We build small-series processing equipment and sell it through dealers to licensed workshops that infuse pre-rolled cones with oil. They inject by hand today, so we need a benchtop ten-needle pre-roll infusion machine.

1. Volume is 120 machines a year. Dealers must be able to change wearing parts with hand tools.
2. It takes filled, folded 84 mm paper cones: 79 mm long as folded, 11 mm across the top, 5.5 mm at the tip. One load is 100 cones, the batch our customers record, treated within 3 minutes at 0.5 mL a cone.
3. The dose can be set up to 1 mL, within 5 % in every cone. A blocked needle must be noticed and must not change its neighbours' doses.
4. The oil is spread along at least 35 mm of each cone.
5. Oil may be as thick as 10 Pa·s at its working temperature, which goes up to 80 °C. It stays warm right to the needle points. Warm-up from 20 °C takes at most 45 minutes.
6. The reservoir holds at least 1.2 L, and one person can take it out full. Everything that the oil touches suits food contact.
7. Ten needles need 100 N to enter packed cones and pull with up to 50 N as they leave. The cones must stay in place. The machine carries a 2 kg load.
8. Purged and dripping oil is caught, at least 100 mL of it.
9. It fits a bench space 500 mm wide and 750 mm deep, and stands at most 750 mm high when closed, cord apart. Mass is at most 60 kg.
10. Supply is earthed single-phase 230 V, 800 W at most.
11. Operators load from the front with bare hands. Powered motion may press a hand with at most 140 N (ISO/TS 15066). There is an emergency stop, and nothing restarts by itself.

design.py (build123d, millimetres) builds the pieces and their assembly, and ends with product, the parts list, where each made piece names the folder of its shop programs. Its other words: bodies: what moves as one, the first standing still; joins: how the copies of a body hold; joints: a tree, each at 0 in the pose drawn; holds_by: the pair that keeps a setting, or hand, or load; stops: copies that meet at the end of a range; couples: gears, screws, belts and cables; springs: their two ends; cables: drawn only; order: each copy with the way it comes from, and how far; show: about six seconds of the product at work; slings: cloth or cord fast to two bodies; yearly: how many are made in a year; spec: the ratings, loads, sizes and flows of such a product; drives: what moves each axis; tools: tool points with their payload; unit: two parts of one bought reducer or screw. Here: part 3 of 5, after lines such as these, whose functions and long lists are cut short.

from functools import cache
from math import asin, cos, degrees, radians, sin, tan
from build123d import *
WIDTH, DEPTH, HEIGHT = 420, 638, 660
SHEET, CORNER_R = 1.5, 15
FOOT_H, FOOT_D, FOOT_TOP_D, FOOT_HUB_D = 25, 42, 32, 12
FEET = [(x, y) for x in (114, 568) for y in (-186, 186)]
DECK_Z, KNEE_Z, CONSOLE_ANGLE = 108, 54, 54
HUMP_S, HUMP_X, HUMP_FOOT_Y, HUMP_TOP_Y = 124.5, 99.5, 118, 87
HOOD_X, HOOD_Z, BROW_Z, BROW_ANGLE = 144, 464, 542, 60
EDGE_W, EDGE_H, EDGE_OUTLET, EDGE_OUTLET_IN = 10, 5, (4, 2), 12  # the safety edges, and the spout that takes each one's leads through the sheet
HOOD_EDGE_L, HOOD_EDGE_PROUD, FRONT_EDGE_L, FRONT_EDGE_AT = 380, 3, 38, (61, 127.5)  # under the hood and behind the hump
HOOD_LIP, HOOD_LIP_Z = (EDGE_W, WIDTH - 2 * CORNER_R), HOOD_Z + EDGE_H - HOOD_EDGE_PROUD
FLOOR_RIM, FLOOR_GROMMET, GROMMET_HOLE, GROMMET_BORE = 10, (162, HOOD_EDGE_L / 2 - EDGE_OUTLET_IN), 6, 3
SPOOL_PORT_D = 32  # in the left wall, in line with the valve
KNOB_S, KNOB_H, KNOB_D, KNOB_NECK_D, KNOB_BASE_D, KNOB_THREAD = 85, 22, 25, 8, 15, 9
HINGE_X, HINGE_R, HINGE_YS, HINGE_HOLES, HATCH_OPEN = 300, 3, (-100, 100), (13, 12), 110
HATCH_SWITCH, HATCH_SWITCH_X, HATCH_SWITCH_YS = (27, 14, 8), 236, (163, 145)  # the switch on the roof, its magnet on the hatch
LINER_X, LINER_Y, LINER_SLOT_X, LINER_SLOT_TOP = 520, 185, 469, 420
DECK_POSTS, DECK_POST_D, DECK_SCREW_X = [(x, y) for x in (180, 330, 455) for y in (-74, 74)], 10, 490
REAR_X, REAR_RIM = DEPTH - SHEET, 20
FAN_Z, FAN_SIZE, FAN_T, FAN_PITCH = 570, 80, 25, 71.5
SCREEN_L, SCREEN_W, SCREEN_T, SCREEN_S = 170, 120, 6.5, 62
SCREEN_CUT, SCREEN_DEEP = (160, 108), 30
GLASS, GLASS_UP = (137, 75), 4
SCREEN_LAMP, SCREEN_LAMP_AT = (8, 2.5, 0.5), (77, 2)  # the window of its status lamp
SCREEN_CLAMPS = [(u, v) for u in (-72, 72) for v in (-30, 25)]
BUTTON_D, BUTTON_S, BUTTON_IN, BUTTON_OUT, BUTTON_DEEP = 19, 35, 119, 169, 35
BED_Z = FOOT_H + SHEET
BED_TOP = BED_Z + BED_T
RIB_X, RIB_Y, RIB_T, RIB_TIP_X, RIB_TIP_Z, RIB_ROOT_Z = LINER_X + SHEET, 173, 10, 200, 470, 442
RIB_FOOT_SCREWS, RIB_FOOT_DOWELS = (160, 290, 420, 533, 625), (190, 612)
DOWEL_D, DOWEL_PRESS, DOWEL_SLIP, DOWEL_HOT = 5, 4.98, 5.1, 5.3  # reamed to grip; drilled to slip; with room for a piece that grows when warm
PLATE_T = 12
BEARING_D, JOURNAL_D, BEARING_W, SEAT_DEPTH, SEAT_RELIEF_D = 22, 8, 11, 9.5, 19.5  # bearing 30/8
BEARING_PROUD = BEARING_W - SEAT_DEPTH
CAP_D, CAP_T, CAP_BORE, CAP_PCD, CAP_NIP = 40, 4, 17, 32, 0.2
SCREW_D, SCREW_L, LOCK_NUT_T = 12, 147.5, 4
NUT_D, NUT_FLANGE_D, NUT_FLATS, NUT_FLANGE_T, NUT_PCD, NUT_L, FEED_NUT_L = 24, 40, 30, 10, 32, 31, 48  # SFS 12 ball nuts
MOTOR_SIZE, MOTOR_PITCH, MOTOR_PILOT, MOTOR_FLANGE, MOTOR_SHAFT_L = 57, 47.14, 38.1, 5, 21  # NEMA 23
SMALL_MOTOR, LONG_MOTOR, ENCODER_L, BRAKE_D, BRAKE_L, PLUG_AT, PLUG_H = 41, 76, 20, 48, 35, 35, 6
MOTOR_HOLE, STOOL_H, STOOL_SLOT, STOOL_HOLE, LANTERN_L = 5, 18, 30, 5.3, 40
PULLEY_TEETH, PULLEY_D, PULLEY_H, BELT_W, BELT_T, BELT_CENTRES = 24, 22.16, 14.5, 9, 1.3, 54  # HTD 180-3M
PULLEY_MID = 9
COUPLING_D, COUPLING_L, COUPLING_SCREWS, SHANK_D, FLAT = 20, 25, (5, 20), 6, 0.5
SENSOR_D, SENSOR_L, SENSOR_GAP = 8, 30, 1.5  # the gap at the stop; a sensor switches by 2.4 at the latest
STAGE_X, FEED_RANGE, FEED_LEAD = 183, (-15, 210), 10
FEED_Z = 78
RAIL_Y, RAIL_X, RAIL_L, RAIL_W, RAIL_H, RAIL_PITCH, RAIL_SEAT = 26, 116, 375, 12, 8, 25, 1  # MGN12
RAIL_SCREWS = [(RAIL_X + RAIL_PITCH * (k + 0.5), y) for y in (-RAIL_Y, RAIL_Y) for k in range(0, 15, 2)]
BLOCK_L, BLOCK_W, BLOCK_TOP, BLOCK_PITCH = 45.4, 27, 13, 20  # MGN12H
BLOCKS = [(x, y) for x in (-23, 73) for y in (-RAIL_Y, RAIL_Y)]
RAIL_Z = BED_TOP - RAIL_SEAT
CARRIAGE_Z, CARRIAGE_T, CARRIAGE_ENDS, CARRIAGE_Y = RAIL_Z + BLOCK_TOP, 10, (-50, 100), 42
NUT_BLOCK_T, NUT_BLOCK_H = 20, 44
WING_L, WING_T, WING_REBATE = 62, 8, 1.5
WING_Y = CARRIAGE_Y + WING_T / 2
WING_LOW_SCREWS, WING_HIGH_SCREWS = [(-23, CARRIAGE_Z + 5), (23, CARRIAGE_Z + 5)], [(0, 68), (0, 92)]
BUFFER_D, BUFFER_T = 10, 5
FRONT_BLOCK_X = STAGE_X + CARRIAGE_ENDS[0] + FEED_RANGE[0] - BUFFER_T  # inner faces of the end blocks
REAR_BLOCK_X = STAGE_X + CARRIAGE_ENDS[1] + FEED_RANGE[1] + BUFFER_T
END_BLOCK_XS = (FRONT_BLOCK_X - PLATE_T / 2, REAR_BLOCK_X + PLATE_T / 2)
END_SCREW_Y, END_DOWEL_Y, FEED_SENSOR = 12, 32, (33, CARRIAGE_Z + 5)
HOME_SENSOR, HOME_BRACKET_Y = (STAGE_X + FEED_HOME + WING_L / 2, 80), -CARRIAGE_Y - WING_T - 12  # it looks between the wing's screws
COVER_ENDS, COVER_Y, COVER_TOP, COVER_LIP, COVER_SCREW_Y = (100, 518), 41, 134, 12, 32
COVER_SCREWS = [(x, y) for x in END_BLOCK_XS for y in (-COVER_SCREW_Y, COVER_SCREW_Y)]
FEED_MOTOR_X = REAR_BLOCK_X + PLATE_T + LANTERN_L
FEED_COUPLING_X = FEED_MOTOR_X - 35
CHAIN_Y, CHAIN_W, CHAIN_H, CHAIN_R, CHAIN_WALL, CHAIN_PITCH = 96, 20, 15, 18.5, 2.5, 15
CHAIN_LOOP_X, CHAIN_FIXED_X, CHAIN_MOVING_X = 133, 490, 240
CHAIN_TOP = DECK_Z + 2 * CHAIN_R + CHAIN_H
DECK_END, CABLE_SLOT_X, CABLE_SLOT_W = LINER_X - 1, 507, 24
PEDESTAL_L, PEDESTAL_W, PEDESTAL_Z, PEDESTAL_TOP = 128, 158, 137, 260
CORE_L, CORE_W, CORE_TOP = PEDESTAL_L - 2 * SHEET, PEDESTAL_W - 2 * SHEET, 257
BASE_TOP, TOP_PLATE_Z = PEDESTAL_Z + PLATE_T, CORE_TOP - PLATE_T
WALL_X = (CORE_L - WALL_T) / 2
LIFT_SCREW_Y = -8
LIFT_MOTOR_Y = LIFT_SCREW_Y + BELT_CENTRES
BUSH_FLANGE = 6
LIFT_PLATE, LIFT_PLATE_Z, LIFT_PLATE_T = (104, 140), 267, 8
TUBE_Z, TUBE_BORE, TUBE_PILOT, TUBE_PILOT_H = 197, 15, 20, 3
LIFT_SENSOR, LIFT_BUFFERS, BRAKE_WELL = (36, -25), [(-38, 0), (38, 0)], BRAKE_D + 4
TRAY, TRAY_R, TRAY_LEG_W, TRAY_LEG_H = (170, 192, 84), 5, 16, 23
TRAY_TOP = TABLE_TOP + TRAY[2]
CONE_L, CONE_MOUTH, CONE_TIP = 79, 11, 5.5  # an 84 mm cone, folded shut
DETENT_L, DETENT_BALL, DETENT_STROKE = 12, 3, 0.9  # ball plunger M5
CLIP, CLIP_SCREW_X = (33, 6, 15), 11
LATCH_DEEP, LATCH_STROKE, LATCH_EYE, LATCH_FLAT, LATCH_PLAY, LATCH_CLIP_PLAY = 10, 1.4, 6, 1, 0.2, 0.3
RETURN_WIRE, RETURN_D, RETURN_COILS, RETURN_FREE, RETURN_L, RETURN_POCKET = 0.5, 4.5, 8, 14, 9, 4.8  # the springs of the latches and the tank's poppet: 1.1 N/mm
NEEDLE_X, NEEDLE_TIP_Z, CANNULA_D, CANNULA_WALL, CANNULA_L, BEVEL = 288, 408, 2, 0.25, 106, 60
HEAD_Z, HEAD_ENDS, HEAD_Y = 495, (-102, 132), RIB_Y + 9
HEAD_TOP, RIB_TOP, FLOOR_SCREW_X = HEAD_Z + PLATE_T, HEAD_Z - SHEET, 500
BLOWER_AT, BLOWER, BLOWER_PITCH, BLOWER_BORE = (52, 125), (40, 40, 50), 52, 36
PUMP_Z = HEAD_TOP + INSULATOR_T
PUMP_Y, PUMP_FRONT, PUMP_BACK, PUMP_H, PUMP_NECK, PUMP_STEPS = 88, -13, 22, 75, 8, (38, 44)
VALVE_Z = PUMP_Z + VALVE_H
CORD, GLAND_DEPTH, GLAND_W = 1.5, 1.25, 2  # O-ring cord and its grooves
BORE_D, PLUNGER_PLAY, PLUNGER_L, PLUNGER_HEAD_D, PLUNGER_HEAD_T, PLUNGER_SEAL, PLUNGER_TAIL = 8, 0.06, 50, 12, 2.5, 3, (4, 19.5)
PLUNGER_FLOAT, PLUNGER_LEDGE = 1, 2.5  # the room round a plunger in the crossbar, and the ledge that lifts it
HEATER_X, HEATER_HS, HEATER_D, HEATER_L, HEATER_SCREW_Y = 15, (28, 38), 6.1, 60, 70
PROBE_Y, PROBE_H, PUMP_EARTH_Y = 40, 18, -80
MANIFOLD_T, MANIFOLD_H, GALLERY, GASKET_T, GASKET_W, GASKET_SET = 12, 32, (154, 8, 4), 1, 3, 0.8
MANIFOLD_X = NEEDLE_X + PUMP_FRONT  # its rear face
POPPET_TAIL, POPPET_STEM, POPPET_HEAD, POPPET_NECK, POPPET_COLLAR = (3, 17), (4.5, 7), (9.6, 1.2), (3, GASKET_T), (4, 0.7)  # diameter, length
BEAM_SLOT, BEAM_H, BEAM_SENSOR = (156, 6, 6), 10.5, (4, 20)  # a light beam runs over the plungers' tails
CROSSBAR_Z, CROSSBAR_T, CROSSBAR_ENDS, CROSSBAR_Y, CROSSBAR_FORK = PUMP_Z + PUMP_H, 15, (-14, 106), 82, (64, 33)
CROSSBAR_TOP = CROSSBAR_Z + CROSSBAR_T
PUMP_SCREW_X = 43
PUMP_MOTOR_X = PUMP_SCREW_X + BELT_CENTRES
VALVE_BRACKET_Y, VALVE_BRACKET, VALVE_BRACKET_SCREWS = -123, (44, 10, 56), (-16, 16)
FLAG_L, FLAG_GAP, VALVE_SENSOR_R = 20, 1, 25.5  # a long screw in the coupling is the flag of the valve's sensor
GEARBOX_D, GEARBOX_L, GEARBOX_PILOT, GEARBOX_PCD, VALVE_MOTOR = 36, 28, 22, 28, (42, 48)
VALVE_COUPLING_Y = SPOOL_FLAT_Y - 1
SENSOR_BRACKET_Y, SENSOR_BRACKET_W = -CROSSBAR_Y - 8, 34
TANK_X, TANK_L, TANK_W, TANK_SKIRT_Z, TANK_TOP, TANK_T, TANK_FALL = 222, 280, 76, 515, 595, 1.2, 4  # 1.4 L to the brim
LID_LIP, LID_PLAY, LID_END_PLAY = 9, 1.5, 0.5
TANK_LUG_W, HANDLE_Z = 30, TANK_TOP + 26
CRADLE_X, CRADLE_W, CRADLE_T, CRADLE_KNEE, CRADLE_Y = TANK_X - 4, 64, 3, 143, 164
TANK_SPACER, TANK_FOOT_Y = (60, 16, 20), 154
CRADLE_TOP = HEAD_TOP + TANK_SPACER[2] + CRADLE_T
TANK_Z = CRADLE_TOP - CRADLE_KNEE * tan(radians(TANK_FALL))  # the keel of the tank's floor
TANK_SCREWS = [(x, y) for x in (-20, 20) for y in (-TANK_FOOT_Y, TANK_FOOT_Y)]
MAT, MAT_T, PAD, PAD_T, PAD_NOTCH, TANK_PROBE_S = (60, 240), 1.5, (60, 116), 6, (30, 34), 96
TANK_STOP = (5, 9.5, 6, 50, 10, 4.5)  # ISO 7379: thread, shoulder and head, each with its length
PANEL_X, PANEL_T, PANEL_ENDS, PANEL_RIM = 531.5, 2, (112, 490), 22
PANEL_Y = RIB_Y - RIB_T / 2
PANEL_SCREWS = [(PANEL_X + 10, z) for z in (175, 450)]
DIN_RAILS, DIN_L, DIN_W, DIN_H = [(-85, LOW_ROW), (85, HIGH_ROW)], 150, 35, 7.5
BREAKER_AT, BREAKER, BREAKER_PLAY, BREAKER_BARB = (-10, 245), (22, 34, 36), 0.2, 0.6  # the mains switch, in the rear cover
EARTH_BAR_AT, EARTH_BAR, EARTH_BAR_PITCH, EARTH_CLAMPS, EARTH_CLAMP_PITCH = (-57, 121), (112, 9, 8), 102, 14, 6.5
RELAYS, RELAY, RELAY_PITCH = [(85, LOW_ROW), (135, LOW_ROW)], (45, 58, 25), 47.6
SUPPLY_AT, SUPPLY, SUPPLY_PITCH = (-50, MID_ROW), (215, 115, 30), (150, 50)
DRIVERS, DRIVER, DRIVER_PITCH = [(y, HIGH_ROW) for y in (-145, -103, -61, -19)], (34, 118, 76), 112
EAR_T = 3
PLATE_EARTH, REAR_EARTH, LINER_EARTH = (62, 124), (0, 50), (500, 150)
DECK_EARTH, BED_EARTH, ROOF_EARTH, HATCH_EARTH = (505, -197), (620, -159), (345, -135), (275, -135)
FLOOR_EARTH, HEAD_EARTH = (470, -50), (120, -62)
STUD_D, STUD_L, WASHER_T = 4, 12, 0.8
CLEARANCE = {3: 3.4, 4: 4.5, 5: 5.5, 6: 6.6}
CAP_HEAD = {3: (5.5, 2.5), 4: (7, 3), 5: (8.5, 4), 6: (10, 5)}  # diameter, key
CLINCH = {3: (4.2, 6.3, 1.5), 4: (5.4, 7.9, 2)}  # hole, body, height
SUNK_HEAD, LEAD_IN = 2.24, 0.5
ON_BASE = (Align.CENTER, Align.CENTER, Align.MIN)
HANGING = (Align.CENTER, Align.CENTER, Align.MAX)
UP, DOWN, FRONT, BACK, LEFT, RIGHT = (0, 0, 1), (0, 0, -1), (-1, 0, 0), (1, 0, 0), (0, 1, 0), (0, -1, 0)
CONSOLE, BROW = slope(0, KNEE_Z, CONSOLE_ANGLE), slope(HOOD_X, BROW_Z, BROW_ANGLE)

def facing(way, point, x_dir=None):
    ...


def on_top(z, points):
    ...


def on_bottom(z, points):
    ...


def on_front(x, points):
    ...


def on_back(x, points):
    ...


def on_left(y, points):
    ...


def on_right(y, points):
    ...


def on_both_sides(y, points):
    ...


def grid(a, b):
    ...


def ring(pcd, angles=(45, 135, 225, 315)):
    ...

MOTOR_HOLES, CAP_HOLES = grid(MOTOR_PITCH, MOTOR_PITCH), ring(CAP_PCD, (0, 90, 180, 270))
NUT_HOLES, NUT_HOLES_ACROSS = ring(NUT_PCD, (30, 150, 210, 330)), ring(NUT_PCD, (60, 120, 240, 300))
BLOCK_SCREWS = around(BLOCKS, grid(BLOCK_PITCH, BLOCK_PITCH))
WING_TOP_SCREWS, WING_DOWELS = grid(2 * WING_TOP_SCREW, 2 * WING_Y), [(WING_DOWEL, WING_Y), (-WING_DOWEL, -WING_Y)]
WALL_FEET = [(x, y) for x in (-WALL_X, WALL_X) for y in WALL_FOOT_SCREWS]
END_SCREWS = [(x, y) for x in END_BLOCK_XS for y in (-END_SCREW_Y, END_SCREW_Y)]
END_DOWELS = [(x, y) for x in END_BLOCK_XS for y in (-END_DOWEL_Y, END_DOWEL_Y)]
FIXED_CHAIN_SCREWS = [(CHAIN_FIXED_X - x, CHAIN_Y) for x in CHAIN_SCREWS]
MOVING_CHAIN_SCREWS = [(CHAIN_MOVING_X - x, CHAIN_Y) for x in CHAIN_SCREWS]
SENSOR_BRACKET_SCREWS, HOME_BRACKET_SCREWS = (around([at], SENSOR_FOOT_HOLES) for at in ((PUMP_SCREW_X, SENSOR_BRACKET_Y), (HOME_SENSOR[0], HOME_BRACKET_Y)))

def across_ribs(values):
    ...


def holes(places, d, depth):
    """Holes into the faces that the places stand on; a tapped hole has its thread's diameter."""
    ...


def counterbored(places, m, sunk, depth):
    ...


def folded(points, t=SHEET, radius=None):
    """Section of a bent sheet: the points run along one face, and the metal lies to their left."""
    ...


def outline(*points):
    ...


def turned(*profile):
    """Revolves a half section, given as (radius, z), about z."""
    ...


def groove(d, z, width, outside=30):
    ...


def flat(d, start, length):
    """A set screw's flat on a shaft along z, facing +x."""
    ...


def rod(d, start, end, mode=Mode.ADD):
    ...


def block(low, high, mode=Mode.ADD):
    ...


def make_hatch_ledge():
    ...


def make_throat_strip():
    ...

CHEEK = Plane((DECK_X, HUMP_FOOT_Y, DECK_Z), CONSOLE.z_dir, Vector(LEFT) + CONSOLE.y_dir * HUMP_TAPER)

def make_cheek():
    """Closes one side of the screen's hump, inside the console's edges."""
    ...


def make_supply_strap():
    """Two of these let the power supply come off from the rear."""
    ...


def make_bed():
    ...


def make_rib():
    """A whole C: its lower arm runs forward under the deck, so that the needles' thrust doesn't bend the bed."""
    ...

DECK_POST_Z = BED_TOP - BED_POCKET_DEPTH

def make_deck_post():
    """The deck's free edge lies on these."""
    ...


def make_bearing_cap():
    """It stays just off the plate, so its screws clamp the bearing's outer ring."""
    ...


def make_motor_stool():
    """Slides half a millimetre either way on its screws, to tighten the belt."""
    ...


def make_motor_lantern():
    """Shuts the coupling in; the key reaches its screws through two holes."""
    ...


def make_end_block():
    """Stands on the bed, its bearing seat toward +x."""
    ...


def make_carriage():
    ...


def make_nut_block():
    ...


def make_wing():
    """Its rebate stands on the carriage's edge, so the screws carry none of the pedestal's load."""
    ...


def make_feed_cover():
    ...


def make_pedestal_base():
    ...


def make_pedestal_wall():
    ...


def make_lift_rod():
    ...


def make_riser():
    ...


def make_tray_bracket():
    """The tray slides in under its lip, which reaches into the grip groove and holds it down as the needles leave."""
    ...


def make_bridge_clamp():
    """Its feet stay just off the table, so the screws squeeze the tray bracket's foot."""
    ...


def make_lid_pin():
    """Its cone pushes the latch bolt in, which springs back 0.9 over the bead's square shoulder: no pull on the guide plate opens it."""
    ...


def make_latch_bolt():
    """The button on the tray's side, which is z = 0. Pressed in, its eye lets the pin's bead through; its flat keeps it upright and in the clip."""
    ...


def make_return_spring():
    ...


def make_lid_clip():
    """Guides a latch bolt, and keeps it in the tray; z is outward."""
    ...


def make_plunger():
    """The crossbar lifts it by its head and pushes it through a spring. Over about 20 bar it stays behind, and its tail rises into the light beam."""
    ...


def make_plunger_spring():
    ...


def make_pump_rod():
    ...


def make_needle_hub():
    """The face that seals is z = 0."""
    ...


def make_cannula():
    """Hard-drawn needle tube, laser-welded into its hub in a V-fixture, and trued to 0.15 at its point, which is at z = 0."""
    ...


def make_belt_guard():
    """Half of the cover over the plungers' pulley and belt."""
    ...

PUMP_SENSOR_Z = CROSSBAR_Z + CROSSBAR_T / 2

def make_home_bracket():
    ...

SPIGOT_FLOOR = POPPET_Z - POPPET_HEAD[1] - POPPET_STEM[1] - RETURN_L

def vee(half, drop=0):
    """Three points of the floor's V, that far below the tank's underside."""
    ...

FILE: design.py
def make_poppet_washer():
    """Stretched over the poppet's collar."""
    with BuildPart() as washer:
        rod(POPPET_HEAD[0], 0, GASKET_T)
        rod(POPPET_NECK[0], 0, GASKET_T, Mode.SUBTRACT)
    return washer.part


def make_tank_lid():
    """Lies between the tank's lugs, its lips over front and back."""
    half = TANK_W / 2 + LID_PLAY + TANK_T
    with BuildPart() as lid:
        section = folded([(half, -LID_LIP), (half, TANK_T), (-half, TANK_T), (-half, -LID_LIP)], TANK_T)
        extrude(Plane.XZ * section, amount=TANK_L / 2 - TANK_T - LID_END_PLAY, both=True)
        holes(on_top(TANK_T, [(0, 0)]), CLEARANCE[4], TANK_T)
    return lid.part


def make_tank_spacer():
    """Shimmed or rubbed down at assembly, until the welded tank's spigot lies level with its socket."""
    with BuildPart() as spacer:
        Box(*TANK_SPACER, align=ON_BASE)
        holes(on_top(TANK_SPACER[2], [(x, 0) for x, y in TANK_SCREWS if y > 0]), 5.3, TANK_SPACER[2])
    return spacer.part


def make_tank_pad():
    """Lags half of the mat; the notch is for the probe and the leads."""
    with BuildPart() as pad:
        with BuildSketch():
            RectangleRounded(*PAD, 5)
            with Locations((0, PAD[1] / 2)):
                RectangleRounded(PAD_NOTCH[0], 2 * PAD_NOTCH[1], 3, mode=Mode.SUBTRACT)
        extrude(amount=-PAD_T)
    return pad.part


# ================================================================ Standard parts

def key_socket(key, top, depth):
    with BuildSketch(Plane.XY.offset(top)) as socket:
        RegularPolygon(key / 2, 6, major_radius=False)
    extrude(socket.sketch, amount=-depth, mode=Mode.SUBTRACT)


@cache
def cap_screw(m, length):
    with BuildPart() as screw:
        rod(CAP_HEAD[m][0], 0, m)
        rod(m, -length, 0)
        key_socket(CAP_HEAD[m][1], m, 0.55 * m)
    return screw.part


@cache
def button_screw(m, length):
    with BuildPart() as screw:
        turned((0, -length), (m / 2, -length), (m / 2, 0), (0.95 * m, 0), (0.95 * m, 0.1 * m), (0.8 * m, 0.33 * m), (0.42 * m, 0.55 * m), (0, 0.55 * m))
        key_socket(CAP_HEAD[m][1] - 0.5, 0.55 * m, 0.35 * m)
    return screw.part


@cache
def sunk_screw(m, length):
    with BuildPart() as screw:
        turned((0, -length), (m / 2, -length), (m / 2, (1 - SUNK_HEAD) * m / 2), (SUNK_HEAD * m / 2, 0), (0, 0))
        key_socket(CAP_HEAD[m][1] - 0.5, 0, 0.4 * m)
    return screw.part


@cache
def set_screw(m, length):
    with BuildPart() as screw:
        rod(m, -length, 0)
        key_socket(m / 2, 0, 1.9)
    return screw.part


@cache
def hex_nut(m, flats, height):
    with BuildPart() as nut:
        with BuildSketch():
            RegularPolygon(flats / 2, 6, major_radius=False)
            Circle(m / 2, mode=Mode.SUBTRACT)
        extrude(amount=height)
    return nut.part


@cache
def clinch_nut(m):
    shank, body, height = CLINCH[m]
    with BuildPart() as nut:
        turned((m / 2, -0.9), (shank / 2, -0.9), (shank / 2, 0), (body / 2, 0), (body / 2, height), (m / 2, height))
    return nut.part


@cache
def sleeve(bore, d, length):
    with BuildPart() as part:
        rod(d, 0, length)
        if bore:
            rod(bore, 0, length, Mode.SUBTRACT)
    return part.part


@cache
def dowel(d, length):
    with BuildPart() as pin:
        rod(d, 0, length)
        chamfer(pin.edges().filter_by(GeomType.CIRCLE), d / 10)
    return pin.part


@cache
def e_clip(groove_d, outside, thickness):
    """Open toward +x."""
    with BuildPart() as clip:
        with BuildSketch():
            Circle(outside / 2)
            Circle(groove_d / 2, mode=Mode.SUBTRACT)
            Rectangle(outside, 0.85 * groove_d, align=(Align.MIN, Align.CENTER), mode=Mode.SUBTRACT)
        extrude(amount=thickness)
    return clip.part


@cache
def o_ring(bore):
    with BuildPart() as seal:
        Torus((bore + CORD) / 2, CORD / 2)
    return seal.part


@cache
def buffer(d, height):
    with BuildPart() as pad:
        Cone(0.42 * d, d / 2, height, align=HANGING)
    return pad.part


@cache
def bearing_rings(width):
    with BuildPart() as outer:
        turned((6.4, 0.3), (9.5, 0.3), (9.5, 0), (BEARING_D / 2, 0), (BEARING_D / 2, width), (9.5, width), (9.5, width - 0.3), (6.4, width - 0.3))
    return sleeve(JOURNAL_D, 12.5, width), outer.part


def make_cable_gland():
    with BuildPart() as gland:
        add(hex_nut(8, 19, 3.5))
        turned((4, -8), (8, -8), (8, 0), (7.6, 0), (7.6, 5.5), (9.5, 5.5), (9.5, 20), (7.6, 25), (4, 25))
        with Locations((0, 0, 7)):
            add(hex_nut(8, 19, 12))
    return gland.part


# ================================================================ Bought units

def make_foot():
    with BuildPart() as foot:
        turned((0, 0), (FOOT_D / 2 - 1.5, 0), (FOOT_D / 2, 1.5), (FOOT_D / 2, 9), (FOOT_TOP_D / 2, FOOT_H - 0.5), (FOOT_HUB_D / 2, FOOT_H - 0.5),
               (FOOT_HUB_D / 2, BED_Z), (4, BED_Z), (4, BED_TOP - 0.5), (0, BED_TOP - 0.5))
    return foot.part


def make_edge_strip():
    """Drawn as bent round the deck's cable slot; x = 0 is the deck's end, z = 0 its top."""
    length = 2 * (DECK_END - CABLE_SLOT_X)
    with BuildPart() as strip:
        with BuildSketch(Plane.XY.offset(1)):
            SlotCenterToCenter(length, CABLE_SLOT_W + 6)
            SlotCenterToCenter(length, CABLE_SLOT_W - 2, mode=Mode.SUBTRACT)
        extrude(amount=-SHEET - 2)
        with BuildSketch():
            SlotCenterToCenter(length, CABLE_SLOT_W + 8)
            SlotCenterToCenter(length, CABLE_SLOT_W, mode=Mode.SUBTRACT)
        extrude(amount=-SHEET, mode=Mode.SUBTRACT)
        split(bisect_by=Plane.YZ, keep=Keep.BOTTOM)
    return strip.part


def make_floor_grommet():
    """The sheet lies on z = 0."""
    r, bore = GROMMET_HOLE / 2, GROMMET_BORE / 2
    with BuildPart() as grommet:
        turned((bore, -1.5), (r, -1.5), (r + 0.6, 0), (r, 0), (r, SHEET), (r + 1.5, SHEET), (r + 1.5, SHEET + 1.5), (bore, SHEET + 1.5))
    return grommet.part


def safety_edge(length):
    """Stuck on with z = 0; it runs along x."""
    with BuildPart() as edge:
        with BuildSketch(Plane.YZ) as section:
            Rectangle(EDGE_W, EDGE_H, align=(Align.CENTER, Align.MIN))
            fillet(section.vertices().group_by(Axis.Y)[-1], 3)
        extrude(amount=length / 2, both=True)
        with Locations((length / 2 - EDGE_OUTLET_IN, 0, 0)):
            Cylinder(EDGE_OUTLET[0] / 2 - 0.1, EDGE_OUTLET[1], align=HANGING)
    return edge.part


def make_hatch_switch():
    """The switch and its magnet have the same case."""
    with BuildPart() as case:
        Box(*HATCH_SWITCH, align=HANGING)
    return case.part


def make_rail():
    with BuildPart() as rail:
        block((0, -RAIL_W / 2, 0), (RAIL_L, RAIL_W / 2, RAIL_H))
        with BuildSketch(Plane.YZ):
            with Locations((-RAIL_W / 2, 5.5), (RAIL_W / 2, 5.5)):
                Circle(1.2)
        extrude(amount=RAIL_L, mode=Mode.SUBTRACT)
        counterbored(on_top(RAIL_H, [(RAIL_PITCH * (k + 0.5), 0) for k in range(RAIL_L // RAIL_PITCH)]), 3, 4.5, RAIL_H)
    return rail.part


def make_rail_block():
    with BuildPart() as runner:
        with BuildSketch(Plane.YZ):
            with Locations((0, 3)):
                Rectangle(BLOCK_W, BLOCK_TOP - 3, align=(Align.CENTER, Align.MIN))
            Rectangle(RAIL_W + 0.1, 2 * RAIL_H + 0.1, mode=Mode.SUBTRACT)
            with Locations((-RAIL_W / 2, 5.5), (RAIL_W / 2, 5.5)):
                Circle(1.15)
        extrude(amount=BLOCK_L / 2, both=True)
        holes(on_top(BLOCK_TOP, grid(BLOCK_PITCH, BLOCK_PITCH)), 3, 4)
    return runner.part


FEED_SCREW_L = REAR_BLOCK_X - BEARING_PROUD - FRONT_BLOCK_X + 1
FEED_SHANK_END = REAR_BLOCK_X - BEARING_PROUD - FEED_COUPLING_X - 11


def make_feed_screw():
    """z = 0 is the shoulder at its fixed bearing."""
    with BuildPart() as screw:
        rod(SCREW_D, 0, FEED_SCREW_L)
        rod(JOURNAL_D, -BEARING_W - LOCK_NUT_T - 1, FEED_SCREW_L + 7)
        rod(SHANK_D, FEED_SHANK_END, 0)
        flat(SHANK_D, FEED_SHANK_END, 10)
    return screw.part

def make_upright_screw():
    """The ball screw of the lift and of the pump; z = 0 is the top of its bearing."""
    with BuildPart() as screw:
        rod(JOURNAL_D, -BEARING_W - LOCK_NUT_T, PULLEY_H)
        flat(JOURNAL_D, 4, PULLEY_H - 4)
        rod(SCREW_D, PULLEY_H, SCREW_L)
    return screw.part


@cache
def ball_nut(length):
    """The flange stands on z = 0, the body hangs below."""
    with BuildPart() as nut:
        with BuildSketch():
            Circle(NUT_FLANGE_D / 2)
            Rectangle(NUT_FLANGE_D, NUT_FLATS, mode=Mode.INTERSECT)
        extrude(amount=NUT_FLANGE_T)
        rod(NUT_D, NUT_FLANGE_T - length, 0)
        rod(SCREW_D + 0.08, -length, NUT_FLANGE_T, Mode.SUBTRACT)
        holes(on_top(NUT_FLANGE_T, NUT_HOLES), CLEARANCE[4], NUT_FLANGE_T)
    return nut.part


@cache
def ball_bush(bore, d, length, flange, pcd):
    with BuildPart() as bush:
        with BuildSketch():
            Rectangle(flange, flange)
            Circle(pcd / 2 + 5, mode=Mode.INTERSECT)
        extrude(amount=BUSH_FLANGE)
        rod(d, BUSH_FLANGE - length, 0)
        rod(bore + 0.06, -length, BUSH_FLANGE, Mode.SUBTRACT)
        holes(on_top(BUSH_FLANGE, ring(pcd)), CLEARANCE[4], BUSH_FLANGE)
    return bush.part


@cache
def stepper_stator(length, encoder=0, brake=0):
    """The flange is z = 0, the socket faces +x; encoder and brake follow the stack."""
    size = MOTOR_SIZE - 0.6
    with BuildPart() as stator:
        with BuildSketch():
            RectangleRounded(size, size, 4)
        extrude(amount=-length - encoder)
        with BuildSketch(Plane.XY.offset(-MOTOR_FLANGE)):
            with Locations(*grid(size, size)):
                RectangleRounded(19, 19, 4)
        extrude(amount=-length - encoder, mode=Mode.SUBTRACT)
        rod(MOTOR_PILOT, 0, 1.6)
        if brake:
            rod(BRAKE_D, -length - encoder - brake, -length - encoder)
        block((size / 2, -8, -PLUG_AT - 5), (size / 2 + PLUG_H, 8, 5 - PLUG_AT))
        rod(30.4, 9.8 - length, -9.8, Mode.SUBTRACT)
        rod(JOURNAL_D + 0.06, 1 - length, 1.6, Mode.SUBTRACT)
        holes(on_top(0, MOTOR_HOLES), MOTOR_HOLE, MOTOR_FLANGE)
    return stator.part


@cache
def stepper_rotor(length):
    with BuildPart() as rotor:
        rod(JOURNAL_D, 2 - length, MOTOR_SHAFT_L)
        flat(JOURNAL_D, 3, MOTOR_SHAFT_L)
        rod(30, 10 - length, -10)
    return rotor.part


def make_valve_motor():
    size, length = VALVE_MOTOR
    with BuildPart() as motor:
        with BuildSketch(Plane.XY.offset(-GEARBOX_L)) as square:
            Rectangle(size, size)
            chamfer(square.vertices(), 4)
        extrude(amount=-length)
        rod(GEARBOX_D, -GEARBOX_L, 0)
        rod(GEARBOX_PILOT, 0, 2)
        block((size / 2, -8, -GEARBOX_L - PLUG_AT - 5), (size / 2 + PLUG_H, 8, 5 - GEARBOX_L - PLUG_AT))
        rod(JOURNAL_D + 0.06, -20, 2, Mode.SUBTRACT)
        rod(20.2, -18.1, -11.9, Mode.SUBTRACT)
        holes(on_top(0, ring(GEARBOX_PCD)), 3, 8)
    return motor.part


def make_valve_motor_shaft():
    with BuildPart() as shaft:
        rod(JOURNAL_D, -18, MOTOR_SHAFT_L - 1)
        flat(JOURNAL_D, 3, MOTOR_SHAFT_L)
        rod(20, -18, -12)
    return shaft.part


def make_coupling():
    with BuildPart() as coupling:
        rod(COUPLING_D, 0, COUPLING_L)
        rod(SHANK_D, 0, COUPLING_L, Mode.SUBTRACT)
        rod(JOURNAL_D, COUPLING_L / 2, COUPLING_L, Mode.SUBTRACT)
        for z in (8, 16):
            groove(COUPLING_D - 2, z, 1)
        holes(on_back(COUPLING_D / 2, [(0, z) for z in COUPLING_SCREWS]), 4, COUPLING_D / 2)
    return coupling.part


def make_pulley():
    low = PULLEY_MID - 5
    with BuildPart() as pulley:
        with BuildSketch(Plane.XY.offset(low)):
            Circle(PULLEY_D / 2)
            with PolarLocations(PULLEY_D / 2 - 0.3, PULLEY_TEETH):
                Circle(0.95, mode=Mode.SUBTRACT)
        extrude(amount=10)
        rod(12.5, 0, low)
        rod(28, low - 0.5, low)
        rod(28, PULLEY_H - 0.5, PULLEY_H)
        rod(JOURNAL_D, 0, PULLEY_H, Mode.SUBTRACT)
        holes(on_back(PULLEY_D / 2, [(0, PULLEY_MID)]), 3, PULLEY_D / 2)
    return pulley.part


def make_belt():
    with BuildPart() as belt:
        with BuildSketch():
            with Locations((BELT_CENTRES / 2, 0)):
                SlotCenterToCenter(BELT_CENTRES, PULLEY_D + 2 * BELT_T)
                SlotCenterToCenter(BELT_CENTRES, PULLEY_D, mode=Mode.SUBTRACT)
        extrude(amount=BELT_W / 2, both=True)
    return belt.part


def make_drag_chain():
    """Drawn in place: the long run lies on the deck, the short one hangs under the pedestal's bracket."""
    low, mid = DECK_Z + CHAIN_H / 2, DECK_Z + CHAIN_H / 2 + CHAIN_R
    with BuildLine(Plane.XZ.offset(-CHAIN_Y)) as path:
        Line((CHAIN_FIXED_X, low), (CHAIN_LOOP_X, low))
        ThreePointArc((CHAIN_LOOP_X, low), (CHAIN_LOOP_X - CHAIN_R, mid), (CHAIN_LOOP_X, mid + CHAIN_R))
        Line((CHAIN_LOOP_X, mid + CHAIN_R), (CHAIN_MOVING_X, mid + CHAIN_R))
    wire = path.wire()
    with BuildPart() as chain:
        with BuildSketch(Plane.YZ.offset(CHAIN_FIXED_X)):
            with Locations((CHAIN_Y, low)):
                Rectangle(CHAIN_W, CHAIN_H)
                Rectangle(CHAIN_W - 2 * CHAIN_WALL, CHAIN_H - 2 * CHAIN_WALL, mode=Mode.SUBTRACT)
        sweep(path=wire)
        steps = [s / wire.length for s in range(3 * CHAIN_PITCH, int(wire.length) - 2 * CHAIN_PITCH, CHAIN_PITCH)]
        with Locations(*[facing(LEFT, wire @ s, wire % s) for s in steps]):  # the gaps between the links' crossbars
            Box(6, CHAIN_H + 4, CHAIN_W - 2 * CHAIN_WALL, mode=Mode.SUBTRACT)
        block((CHAIN_FIXED_X - 30, CHAIN_Y - CHAIN_W / 2 + CHAIN_WALL, low), (CHAIN_FIXED_X, CHAIN_Y + CHAIN_W / 2 - CHAIN_WALL, mid), Mode.SUBTRACT)
        holes(on_bottom(DECK_Z, FIXED_CHAIN_SCREWS), CLEARANCE[3], CHAIN_WALL)
        holes(on_top(CHAIN_TOP, MOVING_CHAIN_SCREWS), CLEARANCE[3], CHAIN_WALL)
    return chain.part


def hinge_leaf(way):
    block((min(3.2 * way, 20 * way), -20, -HINGE_R), (max(3.2 * way, 20 * way), 20, -1))
    holes(on_top(-1, [(way * HINGE_HOLES[0], y) for y in (-HINGE_HOLES[1], HINGE_HOLES[1])]), CLEARANCE[3], 2)


def make_hinge_base():
    with BuildPart() as leaf:
        hinge_leaf(1)
        with Locations((0, -14, 0), (0, 14, 0)):
            Cylinder(HINGE_R, 12, rotation=(90, 0, 0))
            with Locations((2, 0, -2)):
                Box(4, 12, 2)
        Cylinder(1.5, 40, rotation=(90, 0, 0))
    return leaf.part


def make_hinge_flap():
    with BuildPart() as leaf:
        hinge_leaf(-1)
        Cylinder(HINGE_R, 15.8, rotation=(90, 0, 0))
        block((-4, -7.9, -HINGE_R), (0, 7.9, -1))
        with Locations(Rot(0, -HATCH_OPEN, 0)):  # the lug that stops it open
            Box(6.5, 12, 2, align=(Align.MIN, Align.CENTER, Align.CENTER))
        Cylinder(1.5, 40, rotation=(90, 0, 0), mode=Mode.SUBTRACT)
    return leaf.part


def make_touchscreen():
    with BuildPart() as screen:
        with BuildSketch():
            RectangleRounded(SCREEN_L, SCREEN_W, 3)
        extrude(amount=SCREEN_T)
        chamfer(screen.edges().group_by(Axis.Z)[-1], 1)
        with BuildSketch():
            RectangleRounded(SCREEN_CUT[0] - 1, SCREEN_CUT[1] - 1, 2)
        extrude(amount=-SCREEN_DEEP)
        with Locations((0, GLASS_UP, SCREEN_T - 2)):
            Box(*GLASS, 2, align=ON_BASE, mode=Mode.SUBTRACT)
        with BuildSketch(Plane.XY.offset(SCREEN_T)):
            with Locations(SCREEN_LAMP_AT):
                SlotOverall(*SCREEN_LAMP[:2], rotation=90)
        extrude(amount=-SCREEN_LAMP[2], mode=Mode.SUBTRACT)
        block((-68, -12, -SCREEN_DEEP - PLUG_H), (-48, -2, -SCREEN_DEEP))
        holes(on_bottom(-SCREEN_DEEP, SCREEN_CLAMPS), 3, 8)
    return screen.part


def make_screen_glass():
    with BuildPart() as glass:
        with Locations((0, GLASS_UP, SCREEN_T - 2)):
            Box(*GLASS, 1.5, align=ON_BASE)
    return glass.part


def make_screen_clamp():
    """Its screw is at the origin; the leg reaches to the back of the console."""
    reach = SCREEN_CUT[0] / 2 - SCREEN_CLAMPS[-1][0]
    with BuildPart() as clamp:
        extrude(Plane.XZ * outline((-5, -2), (reach + 4, -2), (reach + 4, SCREEN_DEEP - SHEET), (reach + 1, SCREEN_DEEP - SHEET), (reach + 1, 0), (-5, 0)), amount=5, both=True)
        holes(on_top(0, [(0, 0)]), CLEARANCE[3], 2)
    return clamp.part


def button_body():
    rod(BUTTON_D, -20, 0)
    rod(16, -BUTTON_DEEP, -20)


def make_push_button():
    with BuildPart() as button:
        turned((0, 0), (11, 0), (11, 1), (9.5, 2.2), (7.6, 2.2), (7.6, 1), (7, 1), (7, 2.2), (0, 2.2))
        button_body()
    return button.part


def make_stop_switch():
    with BuildPart() as switch:
        turned((0, 0), (11, 0), (11, 4), (9, 5), (6, 5), (6, 8), (0, 8))
        button_body()
    return switch.part


def make_stop_cap():
    with BuildPart() as cap:
        rod(24, 8, 16)
        fillet(cap.edges().sort_by(Axis.Z)[-1], 3)
        with Locations((0, 0, 8)), PolarLocations(12.6, 12):
            Cylinder(1.2, 4.5, align=ON_BASE, mode=Mode.SUBTRACT)
    return cap.part


def make_cone():
    """Filled and folded."""
    with BuildPart() as cone:
        turned((1.3, -CONE_L), (CONE_TIP / 2, -CONE_L), (CONE_MOUTH / 2, 0), (1.3, 0))  # the channel that the needle pierces is drawn open
    return cone.part


@cache
def probe(d, height):
    """A Pt100 or a thermal cut-out on an M4 stud."""
    with BuildPart() as body:
        rod(4, -6, 0)
        rod(d, 0, height)
    return body.part


def make_lid_knob():
    with BuildPart() as knob:
        turned((0, 0), (6, 0), (5, 11), (10.5, 14), (10.5, 18), (7, 20), (0, 20))
        holes(on_bottom(0, [(0, 0)]), 4, KNOB_THREAD)
    return knob.part


def make_ball_plunger():
    with BuildPart() as plunger:
        rod(5, -DETENT_L, 0)
        with Locations((0, 0, DETENT_BALL / 2 - DETENT_L - DETENT_STROKE)):
            Sphere(DETENT_BALL / 2)
        key_socket(2.5, 0, 2)
    return plunger.part


def make_mains_plug():
    """CEE 7/7, lying on its side; the cord enters at x = 0."""
    with BuildPart() as plug:
        with BuildSketch(Plane.XY):
            add(outline((0, 0), (0, 5), (22, 7), (36, 18.3), (58, 18.3), (58, 0)))
        revolve(axis=Axis.X)
        with Locations(*on_back(58, [(-9.5, 0), (9.5, 0)])):
            Cylinder(2.4, 19, align=ON_BASE)
    return plug.part


def make_heating_mat():
    with BuildPart() as mat:
        extrude(Plane.YZ * folded(vee(MAT[1] / 2, CRADLE_T)[::-1], MAT_T, 2 * CRADLE_T), amount=MAT[0] / 2, both=True)
    return mat.part


def make_tank_stop():
    m, length, shoulder, shoulder_l, head, head_h = TANK_STOP
    with BuildPart() as screw:
        rod(m, -length, 0)
        rod(shoulder, 0, shoulder_l)
        rod(head, shoulder_l, shoulder_l + head_h)
        chamfer(screw.edges().sort_by(Axis.Z)[-1], LEAD_IN)
        key_socket(3, shoulder_l + head_h, 2.5)
    return screw.part


def make_port_plug():
    with BuildPart() as plug:
        r = SPOOL_PORT_D / 2
        turned((0, 1.5), (r + 2, 1.5), (r + 3, 0), (r, 0), (r, -SHEET), (r + 0.6, -SHEET), (r - 0.5, -5), (r - 2, -5), (r - 2, 0), (0, 0))
    return plug.part


def make_tank_probe():
    with BuildPart() as patch:
        Box(20, 12, 4, align=ON_BASE)
    return patch.part


def make_fan():
    with BuildPart() as fan:
        with BuildSketch():
            RectangleRounded(FAN_SIZE, FAN_SIZE, 4)
            Circle(38, mode=Mode.SUBTRACT)
            Circle(17)
        extrude(amount=FAN_T)
        with BuildSketch():
            Rectangle(78, 4)
            Rectangle(4, 78)
        extrude(amount=3)
        with Locations((0, 0, 14)), PolarLocations(26, 7):
            Box(21, 22, 1.2, rotation=(40, 0, 0))
        holes(on_bottom(0, grid(FAN_PITCH, FAN_PITCH)), CLEARANCE[4], FAN_T)
    return fan.part


# The units of the electrical bay stand on z = 0, with y up the plate.

def make_breaker():
    """Snaps into the sheet, whose outside is z = 0."""
    width, height, depth = BREAKER
    with BuildPart() as breaker:
        Box(width, height, depth, align=HANGING)
        Box(width + 4, height + 4, 2, align=ON_BASE)
        extrude(Plane.YZ * outline((-12, 2), (12, 2), (12, 7), (0, 4), (-12, 3)), amount=8, both=True)
        barb = [(height / 2, -SHEET - 6), (height / 2 + BREAKER_BARB, -SHEET)]
        extrude(Plane.YZ * outline(*barb, *[(-y, z) for y, z in barb[::-1]]), amount=4, both=True)
    return breaker.part


def make_din_rail():
    with BuildPart() as rail:
        with BuildSketch(Plane.YZ):
            add(outline((-DIN_W / 2, DIN_H), (-DIN_W / 2, DIN_H - 1), (-13.5, DIN_H - 1), (-13.5, 0), (13.5, 0), (13.5, DIN_H - 1),
                        (DIN_W / 2, DIN_H - 1), (DIN_W / 2, DIN_H), (12.5, DIN_H), (12.5, 1), (-12.5, 1), (-12.5, DIN_H)))
        extrude(amount=DIN_L / 2, both=True)
        holes(on_top(1, [(7 - DIN_L / 2, 0), (DIN_L / 2 - 7, 0)]), CLEARANCE[4], 1)
    return rail.part


SHOULDER, TERMINAL_ROW = 0.72, 0.38  # of a rail unit's depth and height


def rail_unit(width, height, depth, poles):
    """A unit that clips on a 35 mm rail, with a row of terminals on either shoulder."""
    shoulder = round(SHOULDER * depth)
    with BuildPart() as unit:
        with BuildSketch(Plane.YZ):
            with Locations((0, 4)):
                Rectangle(height, shoulder - 4, align=(Align.CENTER, Align.MIN))
                Rectangle(0.5 * height, depth - 4, align=(Align.CENTER, Align.MIN))
            with Locations((0, DIN_H)):
                Rectangle(DIN_W, 1, align=(Align.CENTER, Align.MAX), mode=Mode.SUBTRACT)
                Rectangle(DIN_W - 1.2, DIN_H, align=(Align.CENTER, Align.MAX), mode=Mode.SUBTRACT)
        extrude(amount=width / 2, both=True)
        holes(on_top(shoulder, [(width * ((k + 0.5) / poles - 0.5), way * TERMINAL_ROW * height) for k in range(poles) for way in (-1, 1)]), 4, 1)
    return unit.part


def eared_unit(size, pitch):
    """A box with a screw ear at either end."""
    width, height, depth = size
    with BuildPart() as unit:
        Box(width, pitch + 10, EAR_T, align=ON_BASE)
        Box(width, height, depth, align=ON_BASE)
        holes(on_top(depth, [(0, -pitch / 2), (0, pitch / 2)]), CLEARANCE[4], depth)
        with BuildSketch(Plane.XY.offset(EAR_T)):
            with Locations((0, -pitch / 2 - 5), (0, pitch / 2 + 5)):
                SlotOverall(20, 10, rotation=90)
        extrude(amount=depth, mode=Mode.SUBTRACT)
    return unit.part


def make_blower():
    """A fan over a finned heating element; it blows toward -z."""
    with BuildPart() as blower:
        add(eared_unit(BLOWER, BLOWER_PITCH))
        rod(BLOWER_BORE, 0, BLOWER[2], Mode.SUBTRACT)
        with GridLocations(5, 0, 7, 1):
            Box(1, BLOWER[1], BLOWER[2] - 10, align=ON_BASE)
        rod(BLOWER_BORE / 2, BLOWER[2] - 10, BLOWER[2])
    return blower.part


EARTH_CLAMP_YS = [EARTH_CLAMP_PITCH * (k - (EARTH_CLAMPS - 1) / 2) for k in range(EARTH_CLAMPS)]


def make_earth_bar():
    with BuildPart() as bar:
        Box(*EARTH_BAR, align=ON_BASE)
        holes(on_top(EARTH_BAR[2], [(y, 0) for y in EARTH_CLAMP_YS]), 4, 1)
        holes(on_top(EARTH_BAR[2], [(-EARTH_BAR_PITCH / 2, 0), (EARTH_BAR_PITCH / 2, 0)]), CLEARANCE[4], EARTH_BAR[2])
    return bar.part


def make_driver():
    with BuildPart() as driver:
        add(eared_unit((DRIVER[0], DRIVER[1], DRIVER[2] - 8), DRIVER_PITCH))
        with Locations((0, -22, DRIVER[2] - 8), (0, 22, DRIVER[2] - 8)):  # keyed plugs: power and motor, step and direction
            Box(12, 34, 8, align=ON_BASE)
    return driver.part


def make_supply():
    with BuildPart() as supply:
        Box(*SUPPLY, align=ON_BASE)
        block((-SUPPLY[0] / 2, -45, 18), (18 - SUPPLY[0] / 2, 45, SUPPLY[2]), Mode.SUBTRACT)
        holes(on_top(SUPPLY[2], [(55, 15)]), 56, 1)
        holes(on_bottom(0, grid(*SUPPLY_PITCH)), 4, 6)
    return supply.part


# ================================================================ Assembly

STAGE, HEAD, TANK, CRADLE = Pos(STAGE_X, 0, 0), Pos(NEEDLE_X, 0, 0), Pos(TANK_X, 0, 0), Pos(CRADLE_X, 0, 0)
HALF_TURN = Rot(0, 0, 180)
SIDES = (-1, 1)  # right, left
SCREEN = CONSOLE.location * Pos(0, SCREEN_S)
HINGE_Z = HEIGHT + HINGE_R

FEED_SEAT = facing(FRONT, (REAR_BLOCK_X, 0, FEED_Z), UP)  # the faces that the three fixed bearings go into
LIFT_SEAT = STAGE * Pos(0, LIFT_SCREW_Y, BASE_TOP)
PUMP_SEAT = HEAD * Pos(PUMP_SCREW_X, 0, HEAD_TOP)
SEATS = [FEED_SEAT, PUMP_SEAT, LIFT_SEAT]
FEED_MOTOR = facing(FRONT, (FEED_MOTOR_X, 0, FEED_Z), UP)
LIFT_MOTOR = STAGE * facing(DOWN, (0, LIFT_MOTOR_Y, BASE_TOP + STOOL_H), BACK)
PUMP_MOTOR = HEAD * facing(DOWN, (PUMP_MOTOR_X, 0, HEAD_TOP + STOOL_H), BACK)
VALVE_FACE = (NEEDLE_X, VALVE_BRACKET_Y - VALVE_BRACKET[1] / 2, VALVE_Z)
FEED_NUT = facing(BACK, (STAGE_X + NUT_BLOCK_T / 2, 0, FEED_Z), LEFT)
LIFT_NUT = STAGE * Pos(0, LIFT_SCREW_Y, TUBE_Z - NUT_FLANGE_T)
PUMP_NUT = HEAD * facing(DOWN, (PUMP_SCREW_X, 0, CROSSBAR_Z), LEFT)
PULLEYS = [LIFT_SEAT * Pos(0, y, BEARING_PROUD) for y in (0, BELT_CENTRES)] + [PUMP_SEAT * Pos(x, 0, BEARING_PROUD) for x in (0, BELT_CENTRES)]
SPOOL = facing(RIGHT, (NEEDLE_X, 0, VALVE_Z), UP)
COUPLINGS = [facing(BACK, (FEED_COUPLING_X, 0, FEED_Z), UP), SPOOL * Pos(0, 0, VALVE_COUPLING_Y)]
COUPLING_SEATS = [(at, z, d) for at in COUPLINGS for z, d in zip(COUPLING_SCREWS, (SHANK_D, JOURNAL_D))]
FLAG_SEAT = COUPLING_SEATS.pop(2)  # on the spool's flat
SPIGOT = facing(BACK, (TANK_X + TANK_W / 2, 0, VALVE_Z), DOWN)
MANIFOLD = facing(FRONT, (MANIFOLD_X, 0, VALVE_Z), LEFT)
PLUNGER_Z = CROSSBAR_Z + PLUNGER_LEDGE - PLUNGER_L  # 0.5 over the spool, so a full stroke leaves no air behind
BEAM_TIPS = [HEAD * at for at in on_both_sides(BEAM_SLOT[0] / 2, [(0, CROSSBAR_TOP + BEAM_H)])]
LID_CLIPS = [STAGE * facing((0, s, 0), (0, s * TRAY[1] / 2, TRAY_TOP - CLIP[2] / 2), (s, 0, 0)) for s in SIDES]
RETURN_SEATS = [at * Pos(0, 0, -LATCH_DEEP - RETURN_L) for at in LID_CLIPS] + [SPIGOT * Pos(0, 0, SPIGOT_FLOOR)]
HOOD_EDGE = facing(DOWN, (HOOD_X + SHEET + EDGE_W / 2, 0, HOOD_LIP_Z), LEFT)
FRONT_EDGES = [facing(BACK, (HUMP_X, s * FRONT_EDGE_AT[0], FRONT_EDGE_AT[1]), (0, s, 0)) for s in SIDES]
HANDLES = [TANK * facing((0, -s, 0), (0, s * (TANK_L / 2 - TANK_T), HANDLE_Z)) for s in SIDES]
SENSOR_TIPS = [facing(BACK, (FRONT_BLOCK_X + BUFFER_T - SENSOR_GAP, *FEED_SENSOR), LEFT),
               facing(LEFT, (HOME_SENSOR[0], -CARRIAGE_Y - WING_T - SENSOR_GAP, HOME_SENSOR[1])),
               HEAD * facing(LEFT, (PUMP_SCREW_X, -CROSSBAR_Y - SENSOR_GAP, PUMP_SENSOR_Z)),
               STAGE * Pos(*LIFT_SENSOR, LIFT_PLATE_Z - SENSOR_GAP),
               HEAD * facing(LEFT, (0, -VALVE_COUPLING_Y - COUPLING_SCREWS[0] - CAP_HEAD[4][0] / 2 - FLAG_GAP, VALVE_Z + VALVE_SENSOR_R))]
SENSOR_NUTS = (on_back(FRONT_BLOCK_X, [FEED_SENSOR]) + on_left(HOME_BRACKET_Y, [HOME_SENSOR])
               + on_left(SENSOR_BRACKET_Y, [(NEEDLE_X + PUMP_SCREW_X, PUMP_SENSOR_Z)]) + on_right(SENSOR_BRACKET_Y - SHEET, [(NEEDLE_X + PUMP_SCREW_X, PUMP_SENSOR_Z)])
               + [STAGE * Pos(*LIFT_SENSOR, CORE_TOP)] + on_left(VALVE_BRACKET_Y + VALVE_BRACKET[1] / 2, [(NEEDLE_X, VALVE_Z + VALVE_SENSOR_R)])
               + on_right(HOME_BRACKET_Y - SHEET, [HOME_SENSOR]))
HEATERS = [HEAD * at for at in on_both_sides(PUMP_Y, [(HEATER_X, PUMP_Z + h) for h in HEATER_HS])]
PUMP_PROBES = [HEAD * at for at in on_back(PUMP_BACK, [(s * PROBE_Y, PUMP_Z + PROBE_H) for s in SIDES])]
UNDER_MAT = [CRADLE * Pos(0, 0, TANK_Z) * Rot(0, 0, 90 - 90 * s) * Rot(TANK_FALL, 0, 0) * Pos(0, 0, -CRADLE_T - MAT_T) for s in SIDES]  # y runs outward
TANK_PATCH = UNDER_MAT[0] * facing(DOWN, (0, TANK_PROBE_S, 0), BACK)
PUMP_EARTH = HEAD * facing(BACK, (PUMP_BACK, PUMP_EARTH_Y, PUMP_Z + PROBE_H))
KNOBS = [TANK * Pos(0, 0, TANK_TOP + TANK_T), BROW.location * Pos(0, KNOB_S)]
FAN = facing(FRONT, (REAR_X, 0, FAN_Z), LEFT)
PLUG = Pos(DEPTH + 30, -60, 18.3) * Rot(0, 0, 90)
CONE_SUNK = 0.5
EARTHS = [*on_back(PANEL_X, [PLATE_EARTH]), *on_top(CRADLE_TOP, [(CRADLE_X, TANK_FOOT_Y)]), *on_right(-LINER_Y - SHEET, [LINER_EARTH]),
          *on_bottom(DECK_Z - SHEET, [DECK_EARTH]), *on_bottom(HEIGHT - SHEET, [ROOF_EARTH]), *on_front(REAR_X, [REAR_EARTH]),
          *on_bottom(HEIGHT - SHEET, [HATCH_EARTH]), *on_top(HEAD_Z, [FLOOR_EARTH])]
EARTHED = ["Electrical plate", "Cradle", "Liner", "Right deck", "Roof", "Rear cover", "Hatch", "Hood floor"]
EARTH_SCREWS = [Pos(*BED_EARTH, BED_TOP), HEAD * Pos(*HEAD_EARTH, HEAD_TOP), PUMP_EARTH]  # in tapped holes
PLATE_SEATS = on_both_sides(PANEL_Y + RIB_T, PANEL_SCREWS)  # their toothed washers earth the ribs
FLIP = Rot(180, 0, 0)


def on_panel(y, z, lift=0):
    return facing(BACK, (PANEL_X + lift, y, z), LEFT)


def spread(place, z, points):
    return [place * Pos(u, v, z) for u, v in points]


def motor_screws(motor):
    return [at * FLIP for at in spread(motor, -MOTOR_FLANGE, MOTOR_HOLES)]


def on_flat(place, z, shaft, length):
    """A set screw whose tip bears on a shaft's flat."""
    return place * facing(BACK, (shaft / 2 - FLAT + length, 0, z))


if __name__ == "__main__":
    inner_ring, outer_ring = bearing_rings(BEARING_W)
    floating_inner, floating_outer = bearing_rings(7)
    rail, rail_block, rib, end_block, wing, wall = make_rail(), make_rail_block(), make_rib(), make_end_block(), make_wing(), make_pedestal_wall()
    bearing_cap, stool, pulley, belt, coupling = make_bearing_cap(), make_motor_stool(), make_pulley(), make_belt(), make_coupling()
    lift_rod, pump_rod, riser, bracket, bridge = make_lift_rod(), make_pump_rod(), make_riser(), make_tray_bracket(), make_bridge_clamp()
    lid_clip, cone, plunger, hub, cannula = make_lid_clip(), make_cone(), make_plunger(), make_needle_hub(), make_cannula()
    pad, spacer, strip, ledge, cheek = make_tank_pad(), make_tank_spacer(), make_throat_strip(), make_hatch_ledge(), make_cheek()
    foot, post, button, screen_clamp, ball_plunger = make_foot(), make_deck_post(), make_push_button(), make_screen_clamp(), make_ball_plunger()
    hinge_base, hinge_flap, din_rail, driver = make_hinge_base(), make_hinge_flap(), make_din_rail(), make_driver()
    upright_screw, relay, lock_nut = make_upright_screw(), eared_unit(RELAY, RELAY_PITCH), hex_nut(8, 13, LOCK_NUT_T)
    plunger_spring, beam_sensor, toothed_washer = make_plunger_spring(), sleeve(0, *BEAM_SENSOR), sleeve(4.3, 8, WASHER_T)
    guard, strap, lid_pin, switch_case = make_belt_guard(), make_supply_strap(), make_lid_pin(), make_hatch_switch()
    latch_bolt, return_spring, lid_knob, front_edge = make_latch_bolt(), make_return_spring(), make_lid_knob(), safety_edge(FRONT_EDGE_L)
    left_cheek = CHEEK.offset(-SHEET / 2)
    right_cheek = Plane(*[(v.X, -v.Y, v.Z) for v in (left_cheek.origin, left_cheek.x_dir, -left_cheek.z_dir)])

    assembly = Compound(children=[
        # ---- frame
        Pos(0, 0, BED_Z) * make_bed(),  # Bed-1
        *[Pos(x, y, 0) * foot for x, y in FEET],  # Foot
        *[at * dowel(DOWEL_D, 16) for at in on_top(BED_Z, END_DOWELS + across_ribs(RIB_FOOT_DOWELS))],  # Bed dowel
        *[Pos(0, s * RIB_Y, 0) * rib for s in SIDES],  # Rib
        *[at * cap_screw(5, 20) for at in on_bottom(BED_Z, across_ribs(RIB_FOOT_SCREWS))],  # Rib screw
        *[Pos(x, y, DECK_POST_Z) * post for x, y in DECK_POSTS],  # Deck post
        *[at * button_screw(4, 10) for at in on_bottom(BED_Z, DECK_POSTS)],  # Post screw
        # ---- tray feed
        *[Pos(RAIL_X, s * RAIL_Y, RAIL_Z) * rail for s in SIDES],  # Rail

        *[at * cap_screw(3, 10) for at in on_top(RAIL_Z + RAIL_H - 4.5, RAIL_SCREWS)],  # Rail screw
        *[at * rail_block for at in spread(STAGE, RAIL_Z, BLOCKS)],  # Rail block
        STAGE * Pos(0, 0, CARRIAGE_Z) * make_carriage(),  # Carriage-1
        *[at * cap_screw(3, 10) for at in spread(STAGE, CARRIAGE_Z + CARRIAGE_T - 3.2, BLOCK_SCREWS)],  # Carriage screw
        *[Pos(x, 0, BED_TOP) * Rot(0, 0, 180 * k) * end_block for k, x in enumerate(END_BLOCK_XS)],  # End block
        *[at * cap_screw(6, 20) for at in on_bottom(BED_Z, END_SCREWS)],  # End block screw
        *[at * buffer(BUFFER_D, BUFFER_T) for at in on_front(FRONT_BLOCK_X, [(0, FEED_SENSOR[1])]) + on_back(REAR_BLOCK_X, [(0, FEED_SENSOR[1])])],  # Feed buffer
        FEED_SEAT * Pos(0, 0, BEARING_PROUD) * make_feed_screw(),  # Feed screw-1
        FEED_NUT * ball_nut(FEED_NUT_L),  # Feed nut-1
        *[at * cap_screw(4, 20) for at in spread(FEED_NUT, NUT_FLANGE_T, NUT_HOLES)],  # Feed nut screw
        STAGE * Pos(0, 0, CARRIAGE_Z + CARRIAGE_T) * make_nut_block(),  # Nut block-1
        FEED_SEAT * Pos(0, 0, BEARING_PROUD + FEED_SCREW_L) * floating_inner,  # Floating inner ring-1
        FEED_SEAT * Pos(0, 0, BEARING_PROUD + FEED_SCREW_L) * floating_outer,  # Floating outer ring-1
        facing(BACK, (REAR_BLOCK_X + PLATE_T, 0, FEED_Z), UP) * make_motor_lantern(),  # Motor lantern-1
        FEED_MOTOR * Rot(0, 0, 90) * stepper_stator(SMALL_MOTOR, ENCODER_L),  # Feed motor-1
        FEED_MOTOR * stepper_rotor(SMALL_MOTOR),  # Feed rotor-1
        *[at * cap_screw(4, 55) for at in motor_screws(FEED_MOTOR)],  # Feed motor screw
        *[STAGE * Pos(0, s * WING_Y, CARRIAGE_Z) * Rot(0, 0, 90 - 90 * s) * wing for s in SIDES],  # Wing
        *[STAGE * at * cap_screw(4, 20) for at in on_both_sides(CARRIAGE_Y + WING_T, WING_LOW_SCREWS + WING_HIGH_SCREWS)],  # Wing screw
        *[at * dowel(DOWEL_D, 16) for at in spread(STAGE, PEDESTAL_Z - 8, WING_DOWELS[::-1])],  # Wing dowel
        Pos(0, 0, COVER_TOP) * make_feed_cover(),  # Feed cover-1
        *[at * button_screw(4, 8) for at in on_top(COVER_TOP, COVER_SCREWS)],  # Feed cover screw
        Pos(HOME_SENSOR[0], HOME_BRACKET_Y, BED_TOP) * make_home_bracket(),  # Home bracket-1
        *[at * button_screw(4, 8) for at in on_top(BED_TOP + SHEET, HOME_BRACKET_SCREWS)],  # Home bracket screw
        # ---- shared by the screw axes, in the order feed, pump, lift
        *[at * Pos(0, 0, -SEAT_DEPTH) * inner_ring for at in SEATS],  # Fixed inner ring
        *[at * Pos(0, 0, -SEAT_DEPTH) * outer_ring for at in SEATS],  # Fixed outer ring
        *[at * Pos(0, 0, CAP_NIP) * bearing_cap for at in SEATS],  # Bearing cap
        *[at * sunk_screw(3, 12) for seat in SEATS for at in spread(seat, CAP_NIP + CAP_T, CAP_HOLES)],  # Cap screw
        *[at * Pos(0, 0, -SEAT_DEPTH - LOCK_NUT_T) * lock_nut for at in SEATS],  # Lock nut
        *[at * stool for at in (PUMP_SEAT * Pos(BELT_CENTRES, 0) * HALF_TURN, LIFT_SEAT * Pos(0, BELT_CENTRES) * Rot(0, 0, -90))],  # Motor stool
        *[at * cap_screw(4, 30) for at in motor_screws(PUMP_MOTOR) + motor_screws(LIFT_MOTOR)],  # Stool screw
        *[at * pulley for at in PULLEYS],  # Pulley
        *[on_flat(at, PULLEY_MID, JOURNAL_D, 6) * set_screw(3, 6) for at in PULLEYS],  # Pulley screw
        *[at * Pos(0, 0, BEARING_PROUD + PULLEY_MID) * belt for at in (PUMP_SEAT, LIFT_SEAT * Rot(0, 0, 90))],  # Belt
        *[at * coupling for at in COUPLINGS],  # Coupling
        *[on_flat(*seat, 6) * set_screw(4, 6) for seat in COUPLING_SEATS],  # Coupling screw
        on_flat(*FLAG_SEAT, FLAG_L) * cap_screw(4, FLAG_L),  # Valve flag-1
        *[at * Pos(0, 0, -SENSOR_L) * sleeve(0, SENSOR_D, SENSOR_L) for at in SENSOR_TIPS],  # Home sensor
        *[at * lock_nut for at in SENSOR_NUTS],  # Sensor nut
        # ---- pedestal
        STAGE * Pos(0, 0, PEDESTAL_Z) * make_pedestal_base(),  # Pedestal base-1
        *[at * cap_screw(4, 16) for at in spread(STAGE, BASE_TOP - 4.5, WING_TOP_SCREWS)],  # Pedestal screw
        *[STAGE * Pos(s * WALL_X, 0, BASE_TOP) * wall for s in SIDES],  # Pedestal wall
        *[STAGE * at * cap_screw(4, 20) for at in on_bottom(PEDESTAL_Z, WALL_FEET)],  # Wall foot screw
